**Background**

Job shops that turn shafts, flanges and bar parts in small batches need an enclosed CNC horizontal turning centre that one operator can load, set and run for one or two shifts a day. It is a middle-priced machine: cost matters, but accuracy and uptime sell it. We plan 1,200 a year.

**Goals**

- Turn and face parts up to 300 mm in diameter, with at least 500 mm of tool travel along the work.
- Feed 60 mm bar through the spindle.
- Reach 3,500 rpm, and give 180 N m at 500 rpm for short roughing cuts.
- Withstand a main cutting force of 3.5 kN and a drilling thrust of 6 kN. Support long work on a centre with 6 kN.
- Keep ten tools ready, change to a neighbouring tool within 1.5 s, and traverse at 20 m/min.
- Measure tool offsets inside the machine.
- Carry long and short chips into a 1,000 mm high bin while cutting.
- Hold 180 litres of coolant.
- Give a loading opening 550 mm wide that a hoist can reach from above.

**Constraints**

- With everything closed: at most 4.3 m long, 2.4 m deep and 2.2 m high. At most 5 t without coolant.
- Supply: 440 V three-phase at 20 A, and air at 5.5 to 7 bar.
- Customers' equipment must fit: 8 inch chucks on an A2-6 nose, 25 mm square and 32 mm round tool shanks, Morse 4 centres.
- Work and tools stay held if power or air fails.
- Guards and viewing window to ISO 23125.
- Coolant, mist and hot chips reach everything around the work.
- We are an ordinary machine-tool works with machining, grinding, sheet metal, welding, painting and assembly. Suppliers offer castings, forgings, extrusions, mouldings, springs, electronics and standard machine elements.

**Design reasoning**

**What the cuts ask for**

Three loads size the machine. The 3.5 kN cutting force twists the tool carrier, the 6 kN drilling thrust pushes along the spindle, and the roughing torque loads the spindle drive. I design the tool for 4 kN. Chips and coolant decide the layout as much as force does.

**A flat bed with a sloping saddle**

A level cross slide beside the work would collect chips on its covers. I want a 40 degree slope that sheds them into a trough under the spindle.

A one-piece slant bed gives that slope, but the casting must then be tall along the full 1,080 mm of the Z rails. Instead the bed has a flat deck and a wedge-shaped saddle, 460 mm long, carries the slope. The price is a heavier saddle to move at every rapid.

Bed, saddle, slide and headstock are grey iron GJL-300. At 1,200 a year patterns pay, and iron damps chatter. The bed has 25 mm walls and 18 mm ribs, with 1 degree of draft and stock on the machined faces. The tailstock runs on its own two rails, on a ladder cast over the trough.

**Torque and bar through one spindle**

A built-in motor would need a hollow rotor for the bar and 180 N m of its own. A standard motor of 135 N m and 6,000 rpm beside the spindle does the job through a ribbed belt. Pulleys of 195 and 130 mm give 135 × 1.5 = 202 N m and 6,000 / 1.5 = 4,000 rpm.

The spindle is 42CrMo4 with an 88.9 mm bore, on three angular contact bearings in front and two behind. A drawtube with a 66 mm bore runs through it, so 60 mm bar has 3 mm all round. A rotating cylinder pulls the tube: its ring piston of 140 and 85 mm has 9,720 mm², or 38.9 kN at 40 bar. I rate it at 35 kN.

**Feed screws: the lead settles it**

Both axes use an 11 N m, 3,000 rpm servo coupled directly to a 32 mm ball screw.

- A 5 mm lead reaches only 15 m/min.
- A 10 mm lead gives about 6.2 kN, which barely covers drilling.
- An 8 mm lead gives 24 m/min and 2π × 11 / 0.008 × 0.9 = 7.8 kN.

The X axis also lifts the slide and turret. I allow 4.4 kN for that, which leaves about 3.4 kN for continuous cutting. Peak thrust in Z is 22.7 kN, so the fixed supports are rated at 40 kN and pinned.

**Holding a tool still at 263 mm radius**

An eight-station turret is too small for ten tools. Twelve stations on a disc 440 mm across flats leave flats 118 mm wide, enough for a 110 mm holder.

A locking pin needs play to enter: 0.02 mm at 108 mm radius becomes 0.05 mm at the insert. I use a face coupling of two identical 24-tooth rings. A three-ring coupling would avoid lifting the disc, but adds a ring, and the time allowed permits a lift. The teeth engage by 4 mm and the disc lifts 6 mm.

The cut gives 3.5 × 0.263 = 0.92 kN m, or 8.5 kN at the teeth. Their 30 degree flanks turn that into 4.9 kN of separating force. At 5.5 bar the piston gives 12.4 kN and ten springs add 5 kN. Drilling tilts the disc about the coupling's rim with 6 × (260 − 120) = 840 N m, against 17.4 × 120 = 2,090 N m.

**Measuring tools where they cut**

A fixed probe would stand in the work's space. A motorised arm swings the probe out in front of the chuck and parks it again through 100 degrees, against hardened pins.

**Getting chips up to the bin**

Long chips wrap round a screw conveyor, so a hinged steel belt runs in the trough and climbs at 61 degrees. A 45 degree climb would add 400 mm and bring the machine to 4.23 m, almost the whole allowance. The belt's rollers run on flat-bar tracks. A slip clutch set to 60 N m limits its pull to about 1.2 kN. Two take-up blocks at the head shaft tension the belt. Their slots allow 10 mm outward but only 3 mm inward, since the shaft's wheels would meet the return tracks after about 4 mm.

The coolant tank must pass under the conveyor. It is therefore wide and shallow, 670 × 1,694 mm inside, and rolls out on castors.

**A door the hoist can pass**

The door wraps over the top as far as 412 mm behind the front panel. The spindle axis lies at 315 mm, so a hoist rope hangs freely over the work in front of the chuck. The door's sill catches drips and returns them through two spouts.

The window is a bought laminate: 4 mm of glass on the work side against chips, and 10 mm of polycarbonate behind it against a thrown jaw.

Panels are 2 mm DC01, cut by laser, folded and powder coated. This suits many shapes at this volume without press tools. The travelling way covers are stainless, since chips scrape them constantly.

**When power or air fails**

Check valves trap the oil in the chuck cylinder and the tailstock. A check valve traps the turret's air, and its springs hold the idle coupling closed without it. A brake holds the X axis.

**Bought, and built in this order**

Rails, ball screws, bearings, chuck, hydraulic cylinders, motors, drives, valves, pumps and the hinged belt are bought.

1. The bed goes on its feet and takes rails, screws, saddle and cross slide.
2. Tailstock and hydraulic unit follow.
3. Turret and headstock are built aside and bolted on. Their dowel holes are reamed through both pieces after alignment.
4. Way covers, enclosure and electrical cabinet come next, then door and control pendant.
5. The conveyor slides in from the right and the tank rolls under it.

**Check against the brief**

- Diameter 300 mm: met for turning. Facing to the centre is possible up to 336 mm, but only with the neighbouring stations empty. A second turning tool next door limits it to 2 × 2 × 263 × sin 15° = 272 mm, a collet chuck to about 220 mm. Two empty stations still leave ten.
- Travel 500 mm: met, 572 mm, of which 552 mm lies in front of the jaws.
- Bar 60 mm: met, 66 mm bore.
- Speed: met, 4,000 rpm. Torque: 202 N m for short cuts as worked above, if the belt grips at full torque and the roughing cut fits under the supply's limit; both are to be tested. 140 N m is continuous.
- Cutting force 3.5 kN and drilling thrust 6 kN: met at the coupling and the Z drive, as worked above; the rest of the load path is to be tested.
- Centre thrust 6 kN: met, the 50 mm piston gives 1,963 mm² × 40 bar = 7.85 kN, which leaves 1.85 kN for friction.
- Ten tools: met. The twelve stations have clamps for five square shanks and holders for five round ones; with four clamps there would be only nine tools. The two free stations lie on either side of the facing tool. Change in 1.5 s: to be tested.
- Traverse 20 m/min: met, 24.
- Tool measuring: provided; repeatability to be tested.
- Bin 1,000 mm: met, the chute ends at 1,148 mm. Mixed chips: to be tested.
- Coolant 180 l: met, 208 l. It then stands only about 4 mm under the lids.
- Opening 550 mm: met, 616 mm, open above.
- Size: met, 3,830 long, about 2,110 deep over hose and castors, and 1,960 high. The mains cable loops some 20 mm higher.
- Mass 5 t: met, 4,000 kg.
- Supply: met, with the spindle's power limited. 20 A at 440 V is 15.2 kVA and the transformer gives 14. With 2.25 kW for the oil and coolant pumps, the spindle's full 14.9 kW would draw 17,150 / (√3 × 440) = 22.5 A even without losses. I therefore limit the spindle drive's power so that the whole machine takes at most 14 kVA from the mains, or 14,000 / (√3 × 440) = 18.4 A. The limit is set on the first machine, with pumps, conveyor and feeds running. The 500 rpm roughing cut takes 9.4 kW at the spindle and 11.65 kW with the pumps, which leaves 2.35 kVA for all losses, conveyor and feeds. These must be added up, with the power factor, before release. If they come to more, the transformer and the limit must rise towards 15.2 kVA, or the pumps must draw less during the cut. A test must then show that the cut fits under the limit.
- Air at 5.5 bar: met. It clamps the turret as worked above, and lifts it with 13.8 kN against 8.1 kN from the springs.
- Customers' chucks, shanks and centres: met, with an A2-6 nose and 210 mm chuck, slots for 25 mm shanks, 32 mm bores and a Morse 4 socket.
- Holding on failure: provided for each clamp; to be tested.
- ISO 23125 guards and window: to be tested.
- Coolant, mist and hot chips: wipers on the way covers, a lip seal at the coupling and purge air at the spindle are provided; their tightness is to be tested.
- Accuracy and uptime: not shown. The life of bearings, ball screws and clamp springs over two shifts a day has to be worked out, and accuracy measured on test cuts.
- Cost: not costed.

One more weak spot remains. Heavy places in the saddle, the levelling pads and several other castings may hold small voids, so first castings need sectioning.

design.py (build123d, millimetres) builds the pieces and their assembly, and ends with product, the parts list, where each made piece names the folder of its shop programs. Its other words: bodies: what moves as one, the first standing still; joins: how the copies of a body hold; joints: a tree, each at 0 in the pose drawn; after: joints that move first; holds_by: the pair that keeps a setting, or hand, or load; loose: taken away before the rest moves; stops: copies that meet at the end of a range; couples: gears, screws, belts and cables; followers: pushed along until they touch; springs: their two ends; cables: drawn only; order: each copy with the way it comes from, and how far; show: about six seconds of the product at work; pushed: stays until it is moved on; yearly: how many are made in a year; spec: the ratings, loads, sizes and flows of such a product; drives: what moves each axis; tools: tool points with their payload; unit: two parts of one bought reducer or screw; harnesses: wires and cables with their ends, holds and runs, cut to length; fills: oil, gas, sand, potting or vacuum in a vessel, not drawn; tolerances: datums, sizes and fits that matter, by piece. Part 1 of 11:

FILE: design.py
"""CNC horizontal turning centre: slant saddle, twelve-station turret, tailstock, presetter, chip conveyor and tank."""
from collections import namedtuple
from functools import cache
from math import acos, atan2, ceil, cos, degrees, pi, radians, sin, sqrt, tan

from build123d import *


# ---------------------------------------------------------------- sizes
SHEET, FLANGE = 2, 25  # panels; the inside bend radius equals the thickness unless stated
WIDE_BEND = 4  # inside radius on the largest panels
DRAFT, STOCK, CORE_RADIUS, BLEND = 1, 4, 12, 6  # castings: degrees, machining stock, corners of the cores, fillets outside
PARTING_STOCK = 6  # on a face that has draft, where it meets the parting

# Bed
BED_X, BED_Y = (-500, 1345), (60, 1260)
BED_SOLE, DECK, RAIL_BED, PEDESTAL = 140, 545, 560, 760
BED_WALL, BED_RIB, BED_BAYS = 25, 18, 5
TROUGH_Y, TROUGH_FLOOR = (130, 485), 282
LIPS_Y, LIP_Z, END_LIP, GUTTER_Z = (160, 455), (444, 454), (40, 470), (240, 268)  # the chip slopes overhang the conveyor's sides
FOOT_X, FOOT_Y, FOOT_SOLE, FOOT_WIDTH = (-285, 1246), (-20, 1340), 95, 170
RUNGS_X = (410, 720, 1030, 1320)
KERB_X, KERB_Y, KERB_TOP = -24, (619, 635), 605  # stands behind the way covers' lower edge, and laps it
DRAIN_DUCTS_X, DRAIN_DUCT, DUCT_FLOOR = (212, 1086), 40, [(470, 394), (860, 484)]  # from the Z drive's pocket down to the chip trough
RAIL_PAD, SHOULDER = 56, 5  # width of a rail's seat and height of its datum edge
OIL_PADS_Y, OIL_SCREWS_Z, PLINTH, SKIRT_STAY = (110, 790), (200, 350), (245, 305), (-371, 395)

# Spindle and chuck, along the spindle's axis
SPINDLE_Y, SPINDLE_Z, SPINDLE_BORE, BAR_BORE = 315, 995, 88.9, 66
NOSE_X, NOSE_D, NOSE_TAPER, NOSE_CIRCLE = 2, 106.375, 7.125, 133.4  # A2-6
HEAD_X, HEAD_TOP, HEAD_WIDTH, HEAD_FOOT, HEAD_RIBS_X = (-480, -40), 170, 290, 470, (-345, -175)
BEARING_WIDTH, BEARING_GAP, FRONT_SEAT, REAR_SEAT = 28, 20, -150, -466  # left ends of the two bearing sets
FRONT_SHOULDER, REAR_SHOULDER = FRONT_SEAT + 3 * BEARING_WIDTH + BEARING_GAP, REAR_SEAT + 2 * BEARING_WIDTH
SPINDLE_END, ADAPTER_X, RELIEF = -630, (-640, -595), 4
ADAPTER_PILOT, CAP_GAP, PURGE_X = (100, (SPINDLE_END, SPINDLE_END + 12)), 0.8, -30  # the front cap's flange stays off the headstock
STROKE_RING, SWITCH_BOSS = (-874, -870), 66.5  # on the chuck cylinder's piston; radius of its switches' seats
BELT_RIBS, RIB_PITCH, RIB_ANGLE, RIB_WIDTH, RIB_DEPTH = 12, 4.7, 40, 4.1, 4.5  # profile PL
PULLEY_X, SPINDLE_PULLEY_D, MOTOR_PULLEY_D = (-570, -500), 195, 130
MOTOR_Y, MOTOR_PLATE, MOTOR_HEIGHT = 375, 25, 132  # IEC 132M feet
MOTOR_FEET, MOTOR_FOOT = [(x, y) for x in (-401, -223) for y in (-108, 108)], 24  # plain holes 12
CHUCK_D, CHUCK_X = 210, (22, 113)
JAW_SEAT, SERRATION, JAW_SCREWS = CHUCK_X[1] + 2, 1.5, (60, 85)  # jaw 8 in
DRAW, WEDGE_ANGLE = (-14, 2), 12

# Axes
SLANT_ANGLE = 40
Z_TRAVEL, X_TRAVEL, TAIL_TRAVEL = (-492, 80), (-140, 73), (-572, 0)
Z_THRUST, X_THRUST, DRAW_FORCE = 22686, 18238, 35000  # N
RAIL_PITCH, RAIL_END, BLOCK_HEIGHT, BLOCK_HOLES = 80, 20, 48, (62, 82)  # rail 35, flange block 35
Z_RAIL_X, Z_RAIL_LENGTH, Z_RAILS_Y = 260, 1080, (690, 1130)
X_RAIL_START, X_RAIL_LENGTH, X_RAILS_X, X_RAIL_BED = 205, 600, (825, 1160), -340
TAIL_RAIL_X, TAIL_RAIL_LENGTH, TAIL_GAUGE = 340, 1000, 240
SADDLE_X, SADDLE_FRONT, SADDLE_BACK = (765, 1225), 614, 1200
Z_SHOULDER = 390  # of the Z ball screw
LEAD, SCREW_HEIGHT, NUT_HOUSING, LUG, BUFFER = 8, 48, 70, 25, 15  # ball screw 32 on BK and BF 25
NUT_TOP, NUT_DOWELS, SUPPORT_DOWELS = 43, [(NUT_HOUSING / 2, y) for y in (-55, 55)], [(-21, y) for y in (-24, 24)]  # a round and a diamond pin at nut housing and fixed support take the thrust
SERVO_FACE, MOUNT_SOLE, BUFFER_AT = -160, -75, (66, -31)  # from the ball screw's shoulder
Z_SERVO_LENGTH, X_SERVO_LENGTH = 205, 250  # one motor, without and with a brake
SLIDE_X, SLIDE_Y, SLIDE_BLOCKS, SLIDE_WELL, SLIDE_WAY = (151, 599), (-160, 345), (30, 280), -250, (478, 160)  # from the turret's origin
WAY_COVER = [(612, 596), (612, 686), (1110, 1104), (1045, 1835)]  # y, z of the side that faces the work
WIPER, WIPER_PRESS, COVER_GAP = 20, 1, 5  # the lips are bent by WIPER_PRESS; frames and walls stay COVER_GAP off the covers
COVER_END, COVER_STAY, COVER_SLIDE, SLIDE_SETTING = -140, 3, (6, 560, 32), 8  # the left cover's free end; the stay's sheet; the strips behind the covers and their slots' travel
CHEEK_TOP, CHEEK_UP = -286, (146, 648)  # off and up the slant

# Turret: x from the disc's face, y up the slant
TURRET_X, TURRET_OFFSET, TURRET_HEIGHT = 620, 380, 230
STATIONS, DISC_FLATS, DISC_WIDTH, HOLDER_AXIS = 12, 440, 100, 260
HOLDER_STATIONS, TOOL_STATIONS = (-1, -2, -3, -4, -5), (0, 1, 2, 4, 6)  # 3 and 5 stay free, on either side of the facing tool
SHANK, WEDGE_ROOM, CLAMP_TAPER, TOOL_SCREWS = 25, 27, 8, (-195, -150)  # a slot's seat lies one shank under the centre
TOOL_TIP, NOZZLE_SINK, DRILL_REACH = (-8, -263), 5, 140
LIFT, COUPLING_TEETH = 6, 24
MODULE, GEAR_TEETH, PINION_TEETH, BACKLASH = 3, 90, 18, 0.15
PINION_Y = MODULE * (GEAR_TEETH + PINION_TEETH) / 2
HOUSING_X, HOUSING_FOOT, GEAR_ROOM = (150, 370), (-160, 265), 284
GEAR_X, PINION_X, FRONT_BUSH_END, REAR_BUSH_END = (321, 341, 366), (333, 368, 380), 215, 398
PISTON_D, PISTON_X, BARREL_END, CAP_X, DOG_X = 180, (406, 434), 446, (437, 458, 470), 498
SPRING_CIRCLE, SPRING_PLACES, SPRING_X = 130, 12, (378, 428)  # two places stay free, for the guide pin and the air port
BUSH_PRESS, BUSH_CLOSURE = 0.06, 0.05  # a bush's interference, and by how much its bore closes when it is pressed in
RING_BORE, RING_CIRCLE, RING_WEB, RING_PITCH, RING_TEETH_D = 130, 168, 21, 25, (192, 240)
FACETS = [(220, -195), (220, 70), (120, 168), (-35, 168), (-115, 125), (-162, 45), (-162, -45), (-120, -110), (-120, -195)]

# Tailstock
TAIL_X, TAIL_LENGTH, TAIL_SEAT, RAM_X, RAM_Z = 985, 300, -337, 1040, 558
THRUST_LUG, THRUST_STEP, TIE_RODS = 32, 20, 52.3  # the base's lug for the rod and the bed's plate for the cylinder, which is thinner under the upper screws

# Presetter
PRESETTER_LEAN, PRESETTER_SWING, ARM_REACH, ARM_TOP = 25, 100, 265, 282
STYLUS_Z, CUBE = 305, 10  # swung out, the cube lies in the plane of the tool tips
ARM_BEARING, STOP_PIN, STOP_ANGLE = (40, 65, 10), (6, 40), 230
LEAD_MOUTH, SWITCH_LEAD = (-92, -19.5, -10.2), -18  # where the leads enter the housing, and the height at which they reach the switches
MOTOR_LEADS = 223  # the way that they leave the motor
PROBE_SPIGOT = (21.9, 26)  # the probe is turned square in the tube's end, and locked there by three set screws

# Hydraulic power pack
OIL_X, OIL_Y, OIL_Z, OIL_SHEET, OIL_LID = (-712, -506), (130, 770), (180, 520), 3, (522, 530)
OIL_PUMP_AT, FILLER_AT, DRAIN_RETURN_AT = (-610, 455), (-675, 335), (-545, 335)
MANIFOLD_X, MANIFOLD_Y, MANIFOLD_TOP, VALVES_Y = -610, (140, 290), 610, (180, 245)
NG6_SCREWS, NG6_PORTS = [(-21.5, 15.5), (19, 16.25), (19, -16.25), (-21.5, -15.5)], {"P": (0, -10.4), "T": (0, 10.4), "A": (-8.8, 0), "B": (8.7, 0)}  # ISO 4401-03
P_GALLERY, T_GALLERY, WORK_PORTS_Z, FEED_Y = (MANIFOLD_X, 547), (MANIFOLD_X + 24, 568), 590, 274
SANDWICH, LINE_SWITCHES, KNOB_X = 40, [(MANIFOLD_X + x, 587) for x in (-17, 17)], (-160, -136)  # a valve's height; ports on the A and B lines; knobs outside the hatch
OIL_COOLER_AT, COOLER_PORTS, OIL_BAFFLE, SIGHT_GLASS, RETURN_LENGTH = (-680, 680), [(0, -45), (0, 45)], (350, 350), (200, 460), 195
OIL_HATCH_Y, OIL_HATCH_Z, FAN_GLAND = (110, 590), (166, 696), (35, 0)
CLEAN_OUT_Y, CLEAN_OUT_Z, CLEAN_OUT_X = (216, 520), (212, 392), (OIL_X[0] - 12.6, OIL_X[0] - 7.6)  # the opening before filter and strainer; its cover, on a gasket of 2 squeezed by a fifth

# Enclosure
LEFT, RIGHT, REAR, WALL_X, OPENING_X = -738, 1700, 1420, -20, 698
SILL_FRONT, SILL_Z, LOW_ROOF, ROOF = -60, (600, 688), 1780, 1852
SILL_BACK = 670  # the rear leg is lower than the front, so that it clears the punch
BOX_X, BOX_Y, BOX_Z, BOX_TOP = (1540, 2140), (600, 1260), (555, 1828), 1920
HEADER_X, HEADER_Y, HEADER_TOP = (-685, 800), (420, 542), 1960
END_COVER_X, END_COVER_Y, END_COVER_Z, END_COVER_SLOPE = -1000, (100, 560), (706, 1580), 20
HATCH_Y, HATCH_Z = (180, 493), (907, 1396)
REAR_SEAM, REAR_HEM = 400, 300
APRON, APRON_END_X = [(SHEET, 675), (SHEET, 596), (128, 522)], WALL_X + 8  # y, z of its underside
COLLECTOR_X, COLLECTOR_WAY, APRON_DRAIN = -878, (145, 800), (38, 614)  # the way of the coolant that runs back through the spindle
BOX_BRACKET_Z, BAR_GUIDE, BAR_GUIDE_X = (470, 590), (88.9, 3.2), (END_COVER_X + SHEET, -908)
GAUGE_X, GAUGES_Z, HOSE_OUTLET = -550, (451, 521), (BOX_X[1] - 40, BOX_Y[1], 712)
DOOR_X, DOOR_Y, DOOR_Z, DOOR_TRAVEL = (-678, 82), (-45, 412), (650, 1816), 634
DOOR_EDGE, DOOR_POCKET = 41, (DOOR_X[1] + DOOR_TRAVEL + 2, 1783)  # shut, the door laps the right panel by 18, and its roof enters a notch
SILL_ROLLERS_X, SILL_ROLLER_D, SILL_START, SILL_DRAINS, SPOUT = (-520, -80), 35, -722, [(x, 616) for x in (120, 560)], (20, 1.5)
WINDOW_X, WINDOW_Z = (-390, -170), (1181, 1512)
PANE_Y, WINDOW_SEAL = (DOOR_Y[0] + 4, DOOR_Y[0] + 18), 3  # each foam seal is squeezed to 2
HANDLE_X, HANDLE_Z, HANDLE_D, HANDLE_REACH, HANDLE_BEND = -7, (983, 1274), 25, 72, 50
LINER_DEPTH, SHOES_X, SHOE_LENGTH, SHOE_Z = 20, (-610, 15), 70, (636, 682)
HANGER_X, ROLLERS_X, TRACK_Y, TRACK_Z = (-640, 80), (-590, 30), 464, 1900

# Pendant, from its lower left front corner
PENDANT_AT, PENDANT_SIZE, PIVOT = (808, -130, 1121), (462, 78, 525), (37, 40)
PENDANT_SWING, STOP_RADIUS = 90, 28
POST_X, POST_Z, POST_DEPTH = (797, 895), (PENDANT_AT[2] + PENDANT_SIZE[2] + 3, 1900), 128
PIVOT_FLATS, PIVOT_THREAD, PIVOT_HOLE, PIVOT_HEAD = 30, 9, 12, (35, (-10, -5))
BUTTONS = [(x, z) for x in (38, 89) for z in (50, 381)]
STOP_BUTTON, HANDWHEEL, BEACON = (64, 279), (64, 159), (421, 45)
KEY_PITCH = (22, 17)
GUN_AT, GUN_INLET, AIR_OUTLET = (853, -70, 962), (20, -141), (895, -76, 1098)

# Cabinet
CABINET_X, CABINET_Y, CABINET_Z, CABINET_SWING = (-700, 300), (REAR, 1760), (270, 1850), 120
ARMS_X, HINGES_Z, BACKPLATE_Y = (-470, 180), (560, 1560), REAR + 22

RAILS_X, RAILS_Z, FAN_SIZE, FILTER_SIZE = (-225, 235), (760, 1400, 1650), (255, 224), (323, 292)  # the vents' frames and cut-outs
DUCT, SLOT_PITCH, TRUNK_X, TRUNK_Z, DUCTS_X, DUCTS_Z = 60, 15, -285, (640, 1626), (-253, 240), (855, 1290, 1500)
SUPPLY_BREAKER_X, BREAKERS_X, DRIVE_BREAKER_X, CONTACTORS_X = -195, (-150, -105, -60), -15, (60, 105, 150, 195)  # each pole stands over a slot of the ducts
SAFETY_RELAYS_X, IO_MODULE_X, UNIT_HEIGHT, SAFETY_HEIGHT = (-60, -30), 30, 80, 100
STRIP_WAYS, STRIP_PITCH, FIRST_WAY_X, STRIP_HEIGHT, COMB_HEIGHT = 90, 5, -215, 50, 12
POWER_PLANE, STARTER_PLANE, CONTROL_PLANE = 1460, 1475, 1490  # y of the three layers of wires in the ducts
CABINET_RIM, CABINET_FACE, LATCH_X, LATCH_TURN = 22, CABINET_Y[1] + 26, CABINET_X[0] + 45, 90
ENTRIES_X, ENTRY_Z, ENTRY_PITCH, ENTRY_WINDOW, ENTRY_DEPTH = (-480, 135), 500, 17, (208, 36), 14
ENTRY_BORES = [{"spindle": -86, "x power": -60, "index power": -40, "z power": -20, "x encoder": 2, "index encoder": 18, "z encoder": 34, "spindle encoder": 80},
               {name: ENTRY_PITCH * (k - 5.5) for k, name in enumerate(("pack", "presetter", "interlock", "pendant", "lamp", "lubricator", "air", "level", "turret", "oil pump", "coolant pump", "conveyor"))}]

# Circuit boards
LAMINATE, BOARD_RADIUS, STANDOFF = 1.6, 3, 10
OUTPUTS = {"oil pump": 0.2, "coolant pump": 0.2, "conveyor": 0.2, "chuck shut": 1.3, "chuck open": 1.3, "tailstock in": 1.3,
           "tailstock back": 1.3, "turret valve": 0.1, "lubricator": 0.4, "door lock": 0.3, "presetter out": 0.8, "presetter back": 0.8}  # A at 24 V

# Services
AIR_UNIT_X, LUBRICATOR_X, UNITS_Z, AIR_WAY, GREASE_WAY, COOLANT_WAY = 550, 720, 1000, (550, 640), (630, 640), (470, 560)
ROOF_WAY, HEADER_WAY, UNION_WAY, PRESETTER_WAY = (1650, 1200, 1770), (-660, 1815), (SPINDLE_Y, 1200), (223, 767)
DUCT_WAY, STROKE_WAY, SHELF_WAY, BRIDGE_Y, BRIDGE_Z = (1560, 52), (200, 1150), (sum(POST_X) / 2, 1075), (1135, 985), 1847
COOLANT_IN, COOLANT_OUT, CLAMP_PORT, UNCLAMP_PORT = 152, 172, 402.5, (0, -70)  # radii of the turret's coolant passage; places of its air ports
BLOCK_INLET, STATION_OUTLET, PLUNGER_X, DISC_NOZZLE, HOLDER_NOZZLE = 160, 85, (100, 120, 136), (-180, 48), (-230, 0)
BLOCK_WIDTH, PLUNGER_D, PLUNGER_HEAD, PLUNGER_BORE, PLUNGER_WAIST = 56, 16, 18, 7, (105.5, 112)
RING_LEAD, RING_LEAD_ANGLE = 1.5, 20  # the cone that leads the plunger's O-ring into its bore, ISO 3601-2
LEDGE, LANES_Y, SLIDE_LANES_X, CLAMP_LENGTH, CLAMP_WIDTH, CLAMP_HALF = REAR_HEM + SHEET, 1325, 533, 30, 126, 12
LANES = {"turret air": -45, "index power": -33, "x power": -19, "grease": -6, "coolant": 8, "x encoder": 23, "index encoder": 35, "turret": 46}  # across clamps and chains
CHAIN_INSIDE, CHAIN_OUTSIDE, CHAIN_TONGUE, CHAIN_END, CLAMP_SINK = (100, 21), (112, 28), 2, 110, 9
Chain = namedtuple("Chain", "radius bend")  # bend: where it starts, from the fixed clamp
CHAINS = {"Z": Chain(250, 350), "X": Chain(100, 100)}
MOUNT_WIDTH, MOUNT_HEIGHT, MOUNT_BASE, MOUNT_SCREW, TIE_SLOT = 14, 8, 3, 14, (7, 2.5)
VALVE_BOX_SIZE, BOX_PORTS, TURRET_PORTS, SOCKET_LENGTH = (36, 54, 175), (28, range(25, 151, 25)), (-22, 0, 22), 8
Cable = namedtuple("Cable", "kind d bend")  # bend: its least radius at rest, in diameters
CABLES = {
    "mains": Cable("4x6 cable", 13, 3), "primary": Cable("3x6 cable", 12, 3), "resistor": Cable("5x2.5 silicone cable", 13, 3), "spindle": Cable("4x10 screened cable", 17, 5),
    "z power": Cable("4x2.5 screened cable", 10, 5), "x power": Cable("6x2.5 screened chain cable", 12, 5), "index power": Cable("4x1.5 screened chain cable", 9, 5),
    "z encoder": Cable("3x2x0.25 screened cable", 8, 5), **dict.fromkeys(("x encoder", "index encoder"), Cable("3x2x0.25 screened chain cable", 8, 5)), "spindle encoder": Cable("4x2x0.25 screened cable", 6, 5),
    "pack": Cable("15x0.5 PUR cable", 10, 3), "presetter": Cable("8x0.34 PUR cable", 7, 3), "interlock": Cable("8x0.34 PUR cable", 7, 3), "turret": Cable("5x0.5 chain cable", 8, 3),
    "pendant": Cable("4x2x0.34 screened torsion cable", 7, 5), **dict.fromkeys(("oil pump", "coolant pump", "conveyor"), Cable("4x1.5 PUR cable", 8, 3)), "cooler": Cable("3x0.75 PUR cable", 6, 3),
    **dict.fromkeys(("lamp", "lubricator", "air", "level", "fan", "pedal", "solenoid"), Cable("2x0.5 PUR cable", 5, 3)), "sensor": Cable("3x0.34 PUR cable", 4.5, 3),
    "bus": Cable("2x2x0.25 screened cable", 4.7, 5), "patch": Cable("Cat6 cable", 5, 4), "ribbon": Cable("ribbon 10-way", 1, 4), "pairs": Cable("2x2x0.25 twisted pair cable", 4.5, 3), "channels": Cable("4x0.5 cable", 5.5, 3), "arm motor": Cable("4x0.14 PUR cable", 3.3, 3),
    "usb": Cable("USB cable", 3.5, 4), "keypad": Cable("ribbon 26-way", 1, 4),
    **dict.fromkeys(("turret air", "air tube"), Cable("PU hose 8x5", 8, 3)), "grease": Cable("PA hose 6x3", 6, 3), "coolant": Cable("black PU hose 14x10", 14, 3), "gun tube": Cable("black PU hose 8x5", 8, 3), "gun hose": Cable("black rubber hose 13x8", 13, 3),
}
DRAIN_WAY = (470, 900)
INTERLOCK_X, INTERLOCK_Z = 560, 1870

# Conveyor
CASING, CASING_Y = 3, (150, 465)
CASING_FLOOR = [(0, 440), (0, TROUGH_FLOOR), (1934, TROUGH_FLOOR), (2439, 1187), (2566, 1260)]
CASING_LID = [(2830, 1281), (2830, 1600), (2626, 1600), (2400, 1469), (1890, 554), (1545, 440)]
INCLINE, HEAD_ANGLE, GEARMOTOR_AT = 61, 30, (2577, 110, 1393)
CHAIN_PITCH, SPROCKET_TEETH, CHAIN_SPAN = 12.7, 14, 13  # 08B, span in links
BELT_PITCH, WHEEL_TEETH, CLEAT, CLEAT_EVERY = 38.1, 8, 15, 10
BELT_ROLLER, ROLLER_WIDTH, LINK_PLATES, LINK_HEIGHT = 22.23, 12.7, 6.4, 17.2  # conveyor chain C2062H
TAIL_SHAFT, BELT_BENDS = (70, 355), [(1878, 355, 250), (2392, 1286, 200)]
HOLD_DOWN = [(-30, 6), (-30, -3), (-22, -6), (22, -6), (30, -3), (30, 6)]
HOOD_X, HOOD_Z = (2568, 2828), (1148, 1310)

# Tank
TANK_X, TANK_Y, TANK_Z, TANK_SHEET = (1385, 2055), (0, 1700), (20, 226), 3
LEDGE_Z, LID_Z, LID_SEAM, LID_FOLD, LID_SCREWS_Z = 130, 211, 500, 16, 220  # lids and screws stand above the full tank's level
CASTERS_X, CASTER_Y, CASTER_TRAIL, CASTER_SWIVEL, GUSSETS_X = (1478, 1962), -83, 26, -32, (1560, 1880)  # a wheel sweeps 77 about its swivel
PUMP_AT, PUMP_STAND, SENSOR_AT = (1960, 1540), 240, (2018, 910)
BAFFLES_Y, WEIR, TANK_DRAIN = (620, 1250), 150, (1720, TANK_Y[1], TANK_Z[0] + 27)

# ---------------------------------------------------------------- frames of the modules
X, Y, Z = Vector(1, 0, 0), Vector(0, 1, 0), Vector(0, 0, 1)
AXES = {"x": X, "y": Y, "z": Z}
ADD, CUT = Mode.ADD, Mode.SUBTRACT
MACHINE = Location()
SPINDLE = Pos(0, SPINDLE_Y, SPINDLE_Z)
MOTOR = SPINDLE * Pos(0, MOTOR_Y, HEAD_TOP + MOTOR_PLATE + MOTOR_HEIGHT)
JAWS = [SPINDLE * Rot(180 + 120 * k, 0, 0) for k in range(3)]
STROKE_SWITCHES = [SPINDLE * Pos(sum(STROKE_RING) / 2 + end, 0, 0) * Rot(turn, 0, 0) * Pos(0, 0, SWITCH_BOSS) for end, turn in zip(DRAW, (30, -30))]
SLANT = SPINDLE * Rot(SLANT_ANGLE, 0, 0)
TURRET = SLANT * Pos(TURRET_X, TURRET_OFFSET, 0)
PINION = TURRET * Pos(0, PINION_Y, 0)
Z_DRIVE = Pos(Z_SHOULDER, sum(Z_RAILS_Y) / 2, RAIL_BED + 5)
X_DRIVE = SLANT * Pos(sum(X_RAILS_X) / 2, 665, X_RAIL_BED + 5) * Rot(0, 0, -90)
TAIL = SPINDLE * Pos(TAIL_X, 0, 0)
RAM = Pos(RAM_X, SPINDLE_Y, RAM_Z)
PRESETTER = Pos(90, 245, 768) * Rot(-PRESETTER_LEAN, 0, 0)
ARM = PRESETTER * Rot(0, 0, -PRESETTER_SWING)
ARM_ENDS = [Rot(0, 0, STOP_ANGLE - back) for back in (0, PRESETTER_SWING)]  # where the hub's pin points, swung out and parked
HUB_PIN, ARM_SWITCHES = ARM_ENDS[0] * Pos(17, 0, 7) * Rot(0, 90, 0), [at * Pos(52, 0, 0) for at in ARM_ENDS]
STOP_POSTS = [at * Pos(41, side * STOP_PIN[0], -28) for at, side in zip(ARM_ENDS, (1, -1))]
PENDANT = Pos(PENDANT_AT)
CLIPBOARD = PENDANT * Pos(PENDANT_SIZE[0], 12, 275) * Rot(-9, 0, 0)
GEARMOTOR = Pos(GEARMOTOR_AT) * Rot(0, -HEAD_ANGLE, 0)
HEAD_SHAFT = GEARMOTOR * Pos(CHAIN_SPAN * CHAIN_PITCH, 0, 0)
FACING = Rot(90, 0, 0)  # a part's z axis turned to the operator
LYING = Rot(0, 90, 0)  # a part's z axis laid along x
BEHIND = Rot(0, 0, 180) * FACING  # a part's z axis turned to the rear, its y axis up
ACROSS = Rot(0, 0, 90)  # a part's x axis laid along y


def point(frame, x=0, y=0, z=0):
    return (frame * Pos(x, y, z)).position


def heading(frame, way):
    return point(frame, *way) - frame.position


def slanted(up, off):
    """The machine's y and z of a place up the slant and off it."""
    return tuple(point(SLANT, 0, up, off))[1:]


def screw_length(travel):
    """From the fixed support's shoulder to the far support."""
    return travel[1] - travel[0] + NUT_HOUSING + 2 * (LUG + BUFFER)


UPHILL, OFF_SLANT = heading(SLANT, Y), heading(SLANT, Z)
COVER_RUNS = [Vector(*b) - Vector(*a) for a, b in zip(WAY_COVER, WAY_COVER[1:])]
COVER_ANGLES = [degrees(atan2(leg.Y, leg.X)) for leg in COVER_RUNS]
COVER_LEGS = [Pos(0, *at) * Rot(angle, 0, 0) for at, angle in zip(WAY_COVER, COVER_ANGLES)]  # y along each leg of a way cover, z toward the work
Z_NUT, X_NUT = Z_DRIVE * Pos(LUG + BUFFER - Z_TRAVEL[0], 0, 0), X_DRIVE * Pos(LUG + BUFFER + X_TRAVEL[1], 0, 0)
Z_FAR, X_FAR = Z_DRIVE * Pos(screw_length(Z_TRAVEL), 0, 0), X_DRIVE * Pos(screw_length(X_TRAVEL), 0, 0)
TAIL_RAILS_Y = (SPINDLE_Y - TAIL_GAUGE / 2, SPINDLE_Y + TAIL_GAUGE / 2)
Z_RAILS = [Pos(Z_RAIL_X, y, RAIL_BED) for y in Z_RAILS_Y]
X_RAILS = [SLANT * Pos(x, X_RAIL_START, X_RAIL_BED) * Rot(0, 0, 90) for x in X_RAILS_X]
TAIL_RAILS = [Pos(TAIL_RAIL_X, y, RAIL_BED) for y in TAIL_RAILS_Y]
Z_BLOCKS = [Pos(x, y, RAIL_BED) * Rot(0, 0, turn) for x, turn in zip(X_RAILS_X, (0, 180)) for y in Z_RAILS_Y]
X_BLOCKS = [SLANT * Pos(x, TURRET_OFFSET + up, X_RAIL_BED) * Rot(0, 0, turn) for up, turn in zip(SLIDE_BLOCKS, (90, -90)) for x in X_RAILS_X]
TAIL_BLOCKS = [Pos(TAIL_X + x, y, RAIL_BED) * Rot(0, 0, turn) for x, turn in ((70, 180), (TAIL_LENGTH - 70, 0)) for y in TAIL_RAILS_Y]
Z_STOPS, X_STOPS = ([drive * Pos(LUG, *BUFFER_AT), far * Pos(-LUG, *BUFFER_AT) * Rot(0, 0, 180)] for drive, far in ((Z_DRIVE, Z_FAR), (X_DRIVE, X_FAR)))
DISC_STATIONS = [Rot(360 / STATIONS * k, 0, 0) for k in range(STATIONS)]
RINGS = [TURRET * Pos(DISC_WIDTH, 0, 0), TURRET * Pos(HOUSING_X[0], 0, 0) * Rot(180 / COUPLING_TEETH, 0, 0) * Rot(0, 180, 0)]
SWITCHES = [TURRET * Pos(DOG_X + 5, 41, 0) * Rot(-90, 0, 0), TURRET * Pos(DOG_X - 1 - LIFT, -41, 0) * FACING]
JACK = SPINDLE * Pos(sum(HEAD_X) / 2, 70, HEAD_TOP)
VALVES = [Pos(MANIFOLD_X, y, MANIFOLD_TOP) for y in VALVES_Y]
SPOOLS = [VALVES[0], VALVES[1] * Pos(0, 0, 2 * SANDWICH)]  # the tailstock's stack has two more valves
OIL_COOLER = Pos(*OIL_COOLER_AT, OIL_LID[1])
APRON_SOCKET = Pos(APRON_END_X, *APRON_DRAIN) * ACROSS
HOLDERS = [TURRET * Rot(360 / STATIONS * k, 0, 0) for k in HOLDER_STATIONS]
TOOLS = [TURRET * Rot(360 / STATIONS * k, 0, 0) for k in TOOL_STATIONS]
FEET = [Pos(x, y, 0) for x in FOOT_X for y in FOOT_Y]
HINGES = [Pos(CABINET_X[1] + 10, CABINET_Y[1], z) for z in HINGES_Z]
TANK_SIDES = [MACHINE, Pos(sum(TANK_X), sum(TANK_Y), 0) * Rot(0, 0, 180)]
CASTERS = [side * Pos(x, CASTER_Y, 0) for side in TANK_SIDES for x in CASTERS_X]
CASING_BRACKETS = [Pos(RIGHT, CASING_Y[0], 385), Pos(BED_X[1], CASING_Y[1], 385) * Rot(180, 0, 0)]
HOLD_DOWNS = [Pos(CASING_LID[4][0], y, CASING_LID[4][1]) * Rot(0, -INCLINE, 0) * Pos(up, 0, -16) * Rot(0, 0, turn) for y, turn in zip(CASING_Y, (0, 180)) for up in (56, 628)]
BOX_BRACKETS = [Pos(BED_X[1], y, 0) for y in (760, 1170)]
AMPLIFIERS = [Pos(-600 + 110 * k, BACKPLATE_Y, 1130) for k in range(3)]
VECTOR_DRIVE, POWER_SUPPLY, ISOLATOR = Pos(-480, BACKPLATE_Y, 780), Pos(-120, BACKPLATE_Y, RAILS_Z[2]), Pos(130, BACKPLATE_Y, RAILS_Z[2])
TRANSFORMER, RESISTOR = Pos(-140, 1600, CABINET_Z[0] + SHEET), Pos(-400, 1600, CABINET_Z[1])
VENTS = [Pos(CABINET_X[0], 1590, 430) * Rot(0, 0, 180), Pos(-380, CABINET_FACE, 1620) * ACROSS]
LATCHES = [Pos(LATCH_X, CABINET_FACE, z) * BEHIND for z in HINGES_Z]
ISOLATOR_HANDLE, MAINS_GLAND = ISOLATOR * Pos(0, CABINET_FACE - BACKPLATE_Y, 0) * BEHIND, Pos(ISOLATOR.position.X, 1490, CABINET_Z[1])
RESISTOR_GLAND = Pos(-660, 1600, CABINET_Z[1])
TRUNK, DUCTS = Pos(TRUNK_X, BACKPLATE_Y, 0) * Rot(0, -90, 0), [Pos(0, BACKPLATE_Y, z) for z in DUCTS_Z]
EARTH_BAR, FRAME_BOND = Pos(-135, BACKPLATE_Y, 660), Pos(ARMS_X[1] + 38, 1560, CABINET_Z[0] + SHEET) * Rot(0, 0, 180)
EARTH_STUDS = [Pos(120, 1620, CABINET_Z[0]) * Rot(0, 0, -90), Pos(220, CABINET_FACE, 640) * FACING * Rot(0, 0, -90)]
SOCKETS = [*(Pos(BED_X[1] + SHEET, 1395, z) * LYING for z in (400, 350, 470)), Pos(CABINET_X[0], 1700, 620) * Rot(0, -90, 0)]  # conveyor, coolant pump, level switch, foot pedal
BOARD_FRAMES = {"Processor board": Pos(-480, BACKPLATE_Y - SHEET + STANDOFF, 1485) * BEHIND, "Relay board": Pos(0, BACKPLATE_Y - SHEET + STANDOFF, 1072) * BEHIND,
                "Pendant board": PENDANT * Pos(250, PENDANT_SIZE[1] - STANDOFF, 150) * FACING * Rot(0, 0, 180)}
ENTRIES = [Pos(x, REAR + SHEET, ENTRY_Z) for x in ENTRIES_X]
RAILS = [Pos(0, BACKPLATE_Y, z) for z in RAILS_Z]
OIL_PUMP, VALVE_BOX = Pos(*OIL_PUMP_AT, OIL_LID[1]), Pos(-580, 322, 680)
MOTOR_SOCKET, PUMP_SOCKET, COOLER_SOCKET = (-420, 0, 156), (20, 125, 140), (-20, 108, 200)  # on the terminal boxes
AIR_UNIT, LUBRICATOR = Pos(AIR_UNIT_X, REAR, UNITS_Z), Pos(LUBRICATOR_X, REAR, UNITS_Z)
DISTRIBUTORS = [Pos(sum(X_RAILS_X) / 2, SADDLE_BACK, 662) * Rot(-90, 0, 0), TURRET * Pos(SLIDE_WAY[0], 70, SLIDE_WELL)]
TURRET_VALVE = TURRET * Pos(398, 284, -TURRET_HEIGHT)
Clamp = namedtuple("Clamp", "body host at tongue")  # at: on the face that it stands on, x along the lines; tongue: the end of a chain lies under it
CLAMPS = {
    "ledge left": Clamp("frame", "Left rear panel", Pos(-250, LANES_Y, LEDGE), 0), "ledge right": Clamp("frame", "Left rear panel", Pos(330, LANES_Y, LEDGE), 0),
    "Z fixed": Clamp("frame", "Right rear panel", Pos(660, LANES_Y, LEDGE), CHAIN_TONGUE), "Z moving": Clamp("saddle", "Line bracket", Pos(890, LANES_Y, LEDGE + 2 * CHAINS["Z"].radius), CHAIN_TONGUE),
    "return": Clamp("saddle", "Line bracket", Pos(840, LANES_Y, 935), 0), "riser": Clamp("saddle", "Line bracket", Pos(790, LANES_Y, 1150) * Rot(0, -90, 0), 0),
    "X fixed": Clamp("saddle", "Chain bracket", TURRET * Pos(SLIDE_LANES_X, 486, -TURRET_HEIGHT - 2 * CHAINS["X"].radius) * Rot(0, 0, -90), CHAIN_TONGUE),
    "X moving": Clamp("cross slide", "Cross slide", TURRET * Pos(SLIDE_LANES_X, 330, -TURRET_HEIGHT) * Rot(0, 0, -90), CHAIN_TONGUE),
}
LINE_BRACKETS = [clamp.at for clamp in CLAMPS.values() if clamp.host == "Line bracket"]
BRIDGES = [Pos(BOX_X[0] + LANES_Y - SADDLE_BACK, y, BRIDGE_Z) * Rot(0, 0, -90) for y in BRIDGE_Y]  # two more carry the roof's lines over the right way cover
CHAIN_ENDS = {axis: [CLAMPS[f"{axis} {end}"].at * Rot(0, 0, turn) for end in ("fixed", "moving")] for axis, turn in (("Z", 0), ("X", 180))}  # x toward the bend
X_SERVO_TURN = Rot(180, 0, 0)  # its sockets face away from the X chain
INTERLOCK = Pos(INTERLOCK_X, HEADER_Y[1] - SHEET - 20, INTERLOCK_Z)
INTERLOCK_KEY = INTERLOCK * Pos(-DOOR_TRAVEL, 0, 0)


# ---------------------------------------------------------------- features
def plane(axis, at):
    """Square to an axis; its two coordinates are the other axes in their order."""
    return {"x": Plane.YZ.offset(at), "y": Plane.XZ.offset(-at), "z": Plane.XY.offset(at)}[axis]


def rectangle(us, vs):
    return [(us[0], vs[0]), (us[1], vs[0]), (us[1], vs[1]), (us[0], vs[1])]


def about(middle, width):
    return (middle - width / 2, middle + width / 2)


def grown(span, by):
    return (span[0] - by, span[1] + by)


def grid(us, vs):
    return [(u, v) for u in us for v in vs]


def polar(radius, angle, centre=(0, 0)):
    return (centre[0] + radius * cos(radians(angle)), centre[1] + radius * sin(radians(angle)))


def circle_of(d, count, start=0, centre=(0, 0)):
    return [polar(d / 2, start + 360 * k / count, centre) for k in range(count)]


def outline(on, corners, r=0):
    """A closed sketch through corners (u, v) or (u, v, radius)."""
    spots, runs = [Vector(*c[:2]) for c in corners], []
    for k, here in enumerate(spots):
        radius = corners[k][2] if len(corners[k]) > 2 else r
        back, ahead = (spots[k - 1] - here).normalized(), (spots[(k + 1) % len(spots)] - here).normalized()
        half = radians(back.get_angle(ahead)) / 2
        runs.append([here + back * radius / tan(half), here + (back + ahead).normalized() * (radius / sin(half) - radius), here + ahead * radius / tan(half)] if radius else [here])
    with BuildSketch(on) as sketch:
        with BuildLine():
            for k, run in enumerate(runs):
                if (run[0] - runs[k - 1][-1]).length > 1e-6:
                    Line(runs[k - 1][-1], run[0])
                if len(run) == 3:
                    ThreePointArc(*run)
        make_face()
    return sketch.sketch


def prism(axis, span, corners, mode=ADD, r=0):
    extrude(outline(plane(axis, min(span)), corners, r), max(span) - min(span), dir=AXES[axis], mode=mode)


def block(xs, ys, zs, mode=ADD):
    with Locations((sum(xs) / 2, sum(ys) / 2, sum(zs) / 2)):
        Box(abs(xs[1] - xs[0]), abs(ys[1] - ys[0]), abs(zs[1] - zs[0]), mode=mode)


def rod(axis, span, d, centres=((0, 0),), mode=ADD):
    with BuildSketch(plane(axis, min(span))) as sketch:
        with Locations(*centres):
            Circle(d / 2)
    extrude(sketch.sketch, max(span) - min(span), dir=AXES[axis], mode=mode)


def bore(axis, span, d, centres=((0, 0),)):
    rod(axis, span, d, centres, CUT)


def eased(corners, lead):
    """The closed outline with its square outer corners chamfered, except on the axis."""
    spots, result = [Vector(*c[:2]) for c in corners], []
    hand = sum(a.cross(b).Z for a, b in zip(spots, spots[1:] + spots[:1]))
    for k, here in enumerate(spots):
        back, ahead = spots[k - 1] - here, spots[(k + 1) % len(spots)] - here
        size = min(lead, back.length / 2, ahead.length / 2)
        square = lead and here.X > 0 and len(corners[k]) == 2 and abs(back.normalized().dot(ahead.normalized())) < 0.2 and ahead.cross(back).Z * hand > 0
        result += [tuple(here + way.normalized() * size)[:2] for way in (back, ahead)] if square else [corners[k]]
    return result


def turned(axis, profile, mode=ADD, lead=0):
    """A closed profile of (diameter, place along the axis), revolved; lead is the chamfer of its edges."""
    on = {"x": Plane.YX, "y": Plane.XY, "z": Plane.XZ}[axis]
    revolve(outline(on, eased([(p[0] / 2, *p[1:]) for p in profile], lead)), Axis((0, 0, 0), AXES[axis]), mode=mode)


def stairs(start, steps):
    ends = [start, *(end for _, end in steps)]
    return [(d, at) for (d, _), span in zip(steps, zip(ends, ends[1:])) for at in span]


def stepped(axis, start, steps, hole=0, mode=ADD, lead=0):
    """A shaft from start through steps of (diameter, where it ends); hole is a diameter, or steps too."""
    inside = hole if isinstance(hole, list) else [(hole, steps[-1][1])]
    turned(axis, stairs(start, steps) + stairs(start, inside)[::-1], mode, lead)


def groove(span, d, root):
    """A groove about x in a shaft or bore of diameter d."""
    beyond = d + (2 if root < d else -2)
    stepped("x", span[0], [(max(root, beyond), span[1])], min(root, beyond), CUT)


def seal_groove(at, d, cord, inside=False):
    """Squeezes an O-ring by a fifth."""
    groove(about(at, 1.2 * cord), d, d + 1.6 * cord * (1 if inside else -1))


def drafted(axis, span, corners, mode=ADD, r=0, angle=DRAFT):
    """A prism that narrows from the first end of its span to the second."""
    sketch, way = outline(plane(axis, span[0]), corners, r), AXES[axis] * (span[1] - span[0])
    face = sketch.face() if sketch.face().normal_at().dot(way) > 0 else -sketch.face()
    extrude(face, way.length, taper=angle, mode=mode)


def cone(axis, span, d, centre=(0, 0), mode=ADD, angle=2 * DRAFT):
    """A round boss or hollow that narrows from the first end of its span to the second."""
    way = AXES[axis] * (span[1] - span[0])
    with Locations(Plane(plane(axis, span[0]).from_local_coords(centre), z_dir=way)):
        Cone(d / 2, d / 2 - way.length * tan(radians(angle)), way.length, align=(Align.CENTER, Align.CENTER, Align.MIN), mode=mode)

def cored(axis, span, corners, r=CORE_RADIUS):
    """A room in a casting, rounded on all its edges."""
    with BuildPart(mode=Mode.PRIVATE) as core:
        prism(axis, span, corners, r=r + 3)
        fillet([edge for face in core.faces().filter_by(plane(axis, 0)) for edge in face.edges()], r)
    add(core.part, mode=CUT)


def blend(part, radius, where):
    """Fillets the sharp edges of the part whose middles meet the condition."""
    sides = {}
    for face in part.faces():
        for edge in face.edges():
            if where(edge @ 0.5):
                sides.setdefault(edge, []).append(face.normal_at(edge @ 0.5))
    fillet([edge for edge, normals in sides.items() if normals[0].get_angle(normals[-1]) > 10], radius)


def near(value, *levels):
    return any(abs(value - level) < 0.01 for level in levels)


def hexagon(flats, centre=(0, 0)):
    return circle_of(flats / cos(radians(30)), 6, 0, centre)


def beside(path, by):
    """The open path moved to its left."""
    spots = [Vector(*p[:2]) for p in path]
    lefts = [Z.cross(b - a).normalized() for a, b in zip(spots, spots[1:])]
    return [tuple(p + (a + b) * (by / (1 + a.dot(b))))[:2] for p, a, b in zip(spots, lefts[:1] + lefts, lefts + lefts[-1:])]


def turns(path):
    """1 where the path turns left, -1 where it turns right, 0 at its ends."""
    spots = [Vector(*p[:2]) for p in path]
    return [0, *(1 if (b - a).cross(c - b).Z > 0 else -1 for a, b, c in zip(spots, spots[1:], spots[2:])), 0]


def band(path, near, far):
    return beside(path, near) + beside(path, far)[::-1]


def bent(path, t, r=None):
    """The section of a sheet that lies left of the path."""
    radius = {1: (r or t) + t, -1: r or t, 0: 0}
    return [(*p, radius[k]) for p, k in zip(path, turns(path))] + [(*p, radius[-k]) for p, k in zip(beside(path, t), turns(path))][::-1]


def folded(axis, span, path, t=SHEET, r=None):
    prism(axis, span, bent(path, t, r))


Fold = namedtuple("Fold", "length lip start end", defaults=(FLANGE, 0, 1, 1))


def panel(axis, at, inward, corners, folds, t=SHEET, r=None):
    """A sheet with its outer face at `at`, and a Fold on each edge named. Sizes are outside ones; a negative length or lip folds outward."""
    on, normal, spots = plane(axis, at), AXES[axis] * inward, [Vector(*c) for c in corners]
    count, bend = len(spots), (r or t) + t
    outs = [(spots[(k + 1) % count] - spots[k]).cross(Z).normalized() for k in range(count)]
    flat = []
    for k, here in enumerate(spots):
        a, b = outs[k - 1], outs[k]
        back_a, back_b = bend * ((k - 1) % count in folds), bend * (k in folds)
        flat.append(here - (b.cross(Z) * back_a - a.cross(Z) * back_b) / a.cross(b).Z)
    extrude(outline(on, [tuple(p)[:2] for p in flat]), t, dir=normal)
    for k, fold in folds.items():
        first, last = on.from_local_coords(flat[k]), on.from_local_coords(flat[(k + 1) % count])
        along, out = (last - first).normalized(), on.from_local_coords(outs[k]) - on.origin
        edge, top = bend if fold.length > 0 else bend - t, fold.length - t * (fold.lip < 0)
        path = [(-1, 0), (edge, 0), (edge, top)] + [(edge - fold.lip, top)] * bool(fold.lip)
        across = Plane(first + along * fold.start, x_dir=out, z_dir=out.cross(normal))
        extrude(outline(across, bent(path, t, r)), (last - first).length - fold.start - fold.end, dir=along)


def spur_teeth(span, teeth, start=0):
    """Involute teeth of 20 degrees about the x axis."""
    pitch = MODULE * teeth / 2
    base, root, tip = pitch * cos(radians(20)), pitch - 1.25 * MODULE, pitch + MODULE
    unwound = lambda r: tan(acos(base / r)) - acos(base / r)
    half = lambda r: degrees((pi * MODULE / 2 - BACKLASH) / (2 * pitch) + unwound(pitch) - unwound(max(r, base)))
    radii = [max(base, root) + (tip - max(base, root)) * k / 4 for k in range(5)]
    with BuildLine(mode=Mode.PRIVATE) as tooth:
        for side in (-1, 1):
            Spline(*[polar(r, side * half(r)) for r in radii])
            if root < base:
                Line(polar(root, side * half(root)), polar(base, side * half(base)))
        ThreePointArc(polar(tip, -half(tip)), (tip, 0), polar(tip, half(tip)))
        ThreePointArc(polar(root, half(root)), polar(root, 180 / teeth), polar(root, 360 / teeth - half(root)))
    rim = Wire([e.rotate(Axis.Z, start + 360 * k / teeth) for k in range(teeth) for e in tooth.edges()])
    extrude(plane("x", span[0]) * Face(rim), span[1] - span[0], dir=X)


# ---------------------------------------------------------------- fastenings
G1_8, G1_4, G1_2 = 9.73, 13.16, 20.96
PITCH = {3: 0.5, 4: 0.7, 5: 0.8, 6: 1, 8: 1.25, 10: 1.5, 12: 1.75, 16: 2, 20: 2.5, 24: 3, G1_8: 0.907, G1_4: 1.337, G1_2: 1.814}
CLEARANCE = {3: 3.2, 4: 4.5, 5: 5.5, 6: 6.6, 8: 9, 10: 11, 12: 13.5, 16: 17.5, 20: 22}
COUNTERBORE = {3: 6.5, 4: 8, 5: 10, 6: 11, 8: 14, 10: 18, 12: 20, 16: 26, 20: 33}
CAP, BUTTON, HEX, GRUB = "ISO4762", "ISO7380", "ISO4017", "ISO4026"
PANEL_SCREW, PANEL_HOLE = (BUTTON, 5, 10), 5.8  # ISO 273 coarse, for the long seams
DOWEL, PORT_PLUG, BALL_NOZZLE, SKIRT_STAY_STUD = ("Dowel pin", 10, 40), ("Port plug", G1_8, 6), ("Ball nozzle", G1_8, 7), ("Skirt stay", 10, 15)
AIR_FITTING, QUICK_EXHAUST, SILENCER, COOLANT_FITTING = ("Air fitting", G1_8, 6), ("Quick exhaust", G1_8, 6), ("Silencer", G1_8, 6), ("Coolant fitting", G1_8, 7)
OIL_FITTING, OIL_ELBOW, GREASE_FITTING, GREASE_NIPPLE = ("Oil fitting", G1_4, 11), ("Oil elbow", G1_4, 11), ("Grease fitting", 6, 5), ("Grease nipple", 6, 5)
LOCKING_SCREW, PRESSURE_SWITCH, DRAIN_FITTING = ("Locking screw", 8, 10), ("Pressure switch", G1_4, 11), ("Drain fitting", G1_2, 12)
PURGE_REGULATOR, AIR_CHECK_VALVE, VALVE_BOLT = ("Purge regulator", G1_8, 6), ("Air check valve", G1_8, 6), ("Valve bolt", 5, 150)
HEADLESS = (GRUB, LOCKING_SCREW[0])
DIAMOND_PIN, DIAMOND_HEAD, DIAMOND_FLATS = ("Diamond pin", *DOWEL[1:]), 9.94, (15, 8)  # its head, and the diagonals of the rhombus that this is relieved to
PINS = (DOWEL, DIAMOND_PIN)
Screws = namedtuple("Screws", "kind places grip pieces sink")


def places_on(way, at, spots, frames, toward=None):
    """Places on the plane at `at`, each with its z against `way`."""
    back = AXES[way[1]] * (1 if way[0] == "-" else -1)
    return [frame * Plane(plane(way[1], at).from_local_coords(spot), x_dir=toward, z_dir=back).location for frame in frames for spot in spots]


def screws(kind, way, at, spots, grip, *pieces, frames=(MACHINE,), sink=0):
    """Screws that point along `way` from heads at `at`, through `grip` of the first pieces into the last."""
    return Screws(kind, places_on(way, at, spots, frames), grip, pieces, sink)


def fittings(kind, way, at, spots, piece, frames=(MACHINE,), sink=0, toward=None):
    """Fittings that screw into ports of the piece; sink is the depth of a spot face, toward the way of an elbow's outlet."""
    return Screws(kind, places_on(way, at, spots, frames, toward), 0, (piece,), sink)


def dowels(way, joint, spots, *pieces, frames=(MACHINE,), sink=0, kind=DOWEL):
    """Pins that stand half in each piece."""
    half = DOWEL[2] / 2
    return screws(kind, way, joint + (half if way[0] == "-" else -half), spots, half, *pieces, frames=frames, sink=sink)


def seam(way, at, spots, *pieces, frames=(MACHINE,)):
    """Panel screws through one sheet or more into the last."""
    return screws(PANEL_SCREW, way, at, spots, SHEET * (len(pieces) - 1), *pieces, frames=frames)


def rail_screws(rail, length, frames, casting):
    return screws((CAP, 8, 35), "-z", 17, grid(range(RAIL_END, length, RAIL_PITCH), [0]), 17, rail, casting, frames=frames, sink=12)


def block_screws(casting, frames, sink):
    return screws((CAP, 10, 40), "-z", BLOCK_HEIGHT + 26, grid(*(about(0, v) for v in BLOCK_HOLES)), 26, casting, "Guide block", frames=frames, sink=sink)


def drive_screws(axis, drive, nut, far, stops, base, carriage, sink):
    return {
        f"{axis} stops": screws((CAP, 8, 35), "-z", 2, grid((-46, -28), [0]), 19, "Stop block", base, frames=stops, sink=10),
        f"{axis} support dowel": dowels("-z", -SCREW_HEIGHT, SUPPORT_DOWELS[:1], "Fixed support", base, frames=[drive], sink=1),
        f"{axis} support diamond": dowels("-z", -SCREW_HEIGHT, SUPPORT_DOWELS[1:], "Fixed support", base, frames=[drive], sink=1, kind=DIAMOND_PIN),
        f"{axis} nut dowel": dowels("-z", NUT_TOP, NUT_DOWELS[:1], "Nut housing", frames=[nut]),
        f"{axis} nut diamond": dowels("-z", NUT_TOP, NUT_DOWELS[1:], "Nut housing", frames=[nut], kind=DIAMOND_PIN),
        f"{axis} nut grease": fittings(GREASE_FITTING, "-x", NUT_HOUSING + 12, [polar(32.5, 22.5)], f"{axis} ball nut", [nut]),
        f"{axis} nut": screws((CAP, 8, 25), "-x", NUT_HOUSING + 12, [polar(32.5, a) for a in (-45, 0, 45, 135, 180, 225)], 12, f"{axis} ball nut", "Nut housing", frames=[nut]),
        f"{axis} fixed support": screws((CAP, 10, 65), "-z", -4, grid(about(-21, 22), about(0, 85)), 44, "Fixed support", base, frames=[drive], sink=45),
        f"{axis} far support": screws((CAP, 10, 65), "-z", -4, grid([15], about(0, 85)), 44, "Far support", base, frames=[far], sink=45),
        f"{axis} mount": screws((CAP, 10, 40), "-z", -53, grid((-122, -97), about(0, 110)), 22, "Servo mount", base, frames=[drive], sink=3),
        f"{axis} servo": screws((CAP, 8, 25), "+x", SERVO_FACE - 12, circle_of(145, 4, 45), 12, f"{axis} servo case", "Servo mount", frames=[drive]),
        f"{axis} coupling": screws((CAP, 6, 25), "-z", 7, grid((-122, -80), [18]), 8, "Shaft coupling", "Shaft coupling", frames=[drive], sink=25),
        f"{axis} nut housing": screws((CAP, 10, 40), "-z", 67, grid(about(NUT_HOUSING / 2, 40), about(0, 110)), 24, carriage, "Nut housing", frames=[nut], sink=sink),
    }


def cabinet_screws(unit, frames, width, height):
    """A narrow unit has one screw above and one below."""
    return screws(PANEL_SCREW, "-y", 3, grid(about(0, width - 24) if width > height else [0], about(0, height + 20)), 3, unit, "Backplate", frames=frames)


BULKHEAD_X, INNER_WALL_X = WALL_X - SHEET, BOX_X[0] - SHEET
WIPER_SCREWS = [tuple(Vector(*a) + (Vector(*b) - Vector(*a)) * f)[:2] for a, b in zip(beside(WAY_COVER, 28)[1:], beside(WAY_COVER, 28)[2:]) for f in (0.12, 0.5, 0.88)]
CHEEK_SCREWS = [slanted(up, -372) for up in (200, 440, 680)]
COVER_SLIDES = [Pos(x, 0, 0) * leg * Pos(0, way.length / 2, 0) * Rot(0, 0, turn) for x, turn in ((BULKHEAD_X, 0), (INNER_WALL_X, 180)) for leg, way in zip(COVER_LEGS[1:], COVER_RUNS[1:])]
SLIDE_SCREWS = grid((-230, 0, 230), [-19])
APRON_SCREWS = grid((30, 100), [656])
CLEAN_OUT_SCREWS = grid(range(CLEAN_OUT_Y[0] - 10, CLEAN_OUT_Y[1] + 11, 108), grown(CLEAN_OUT_Z, 10)) + grid(grown(CLEAN_OUT_Y, 10), [sum(CLEAN_OUT_Z) / 2])
WINDOW_STUDS = [*grid(grown(WINDOW_X, 41), (*grown(WINDOW_Z, 12), sum(WINDOW_Z) / 2)), *grid([sum(WINDOW_X) / 2], grown(WINDOW_Z, 41))]
TRACK_SCREWS = [polar(154 * k, INCLINE, (2013, 539)) for k in range(3)]  # they stand clear of the belt's rollers
HOLDER_SCREWS, HOLDER_PIN, WEDGE_SCREWS = grid((25, 80), about(0, 82)), (55, 20), grid(TOOL_SCREWS, [17])
GREASE_OUTLETS, CLAMP_SCREWS, BRACKET_SCREWS = grid(range(-32, 33, 16), [10]), grid([0], about(0, CLAMP_WIDTH - 14)), grid([22], about(0, 82))
CLAMP_GRIP, LINE_BRACKET_SCREWS = 2 * CLAMP_HALF - CLAMP_SINK, grid([0], (-42, -22))
LINER_SCREWS, SHOE_SCREWS = [at for at in grid((-637, -303, 31), (720, 1062, 1404, 1748)) if at != (-303, 1404)], grid(about(0, 40), [672])
LINER_STANDOFFS, SHOES = [Pos(x, DOOR_Y[0] + SHEET + LINER_DEPTH, z) * FACING for x, z in LINER_SCREWS], [Pos(x, 0, 0) for x in SHOES_X]
ROLLERS = grid(ROLLERS_X, about(TRACK_Z, 64.1))
SILL_ROLLERS = [Pos(x, DOOR_Y[0] + SHEET, SILL_Z[0] + SHEET + SILL_ROLLER_D / 2) for x in SILL_ROLLERS_X]
Mounts = namedtuple("Mounts", "host screwed places body copy")


def mounts(host, up, along, spots, screwed=True, body="frame", copy=1, frame=MACHINE):
    """A row of tie mounts on one face of a piece; the cables run along their x."""
    return Mounts(host, screwed, [frame * Plane(spot, x_dir=along, z_dir=up).location for spot in spots], body, copy)


def stuck(*row, **more):
    return mounts(*row, screwed=False, **more)


def spots(xs, ys, zs):
    return [(x, y, z) for x in xs for y in ys for z in zs]


INCLINE_WAY, HEAD_WAY = (Vector(b[0] - a[0], 0, b[1] - a[1]).normalized() for a, b in zip(CASING_FLOOR[2:], CASING_FLOOR[3:]))
WALLS_X, UNDER_HEAD = grown(CABINET_X, -SHEET), Vector(CASING_FLOOR[3][0], 0, CASING_FLOOR[3][1]) + HEAD_WAY * 50
MOUNTS = {  # screwed to castings and to hidden sheet, stuck where a screw would show
    "deck": mounts("Bed", Z, X, spots((330, 120, -100, -350), [1234], [DECK])),
    "deck side": mounts("Bed", Z, Y, spots([-465], (1130, 920, 720), [DECK])),
    "servo deck": mounts("Bed", Z, X, spots((-230, -50), [1212], [DECK])),
    "pedestal": mounts("Bed", Z, X, spots((-430, -290, -90), [575], [PEDESTAL])),
    "headstock": stuck("Headstock", -X, Y, spots([0], (190, 55), [790]), frame=Pos(HEAD_X[0] + STOCK - 1, SPINDLE_Y, 0) * Rot(0, 0, -DRAFT)),
    "saddle": mounts("Saddle", Y, Z, spots([1147], [SADDLE_BACK], (800, 1000)), body="saddle"),
    "slide": mounts("Cross slide", Z, Y, [(SLIDE_LANES_X + LANES["coolant"], -30, SLIDE_WELL + 3)], body="cross slide", frame=TURRET),
    "pack": mounts("Oil tank lid", Z, Y, spots([-511], (600, 370), [OIL_LID[1]])),
    "oil pump": mounts("Oil tank lid", Z, Y, [(OIL_PUMP_AT[0] + PUMP_SOCKET[0], 755, OIL_LID[1])]),
    "oil switches": mounts("Oil tank lid", Z, Y, spots([-706], (150, 250), [OIL_LID[1]])),
    "ledge left": mounts("Left rear panel", Z, X, spots((100, -150, -400, -620), [1400], [LEDGE])),
    "ledge right": mounts("Right rear panel", Z, X, spots((500, 830, 1150), [1400], [LEDGE])),
    "riser": mounts("Right rear panel", -Y, Z, spots([450], [REAR - SHEET], (800, 1100, 1400, 1660))),
    "eaves": mounts("Right rear panel", -Y, X, spots((600, 870, 1140, 1390), [REAR - SHEET], [ROOF_WAY[2]])),
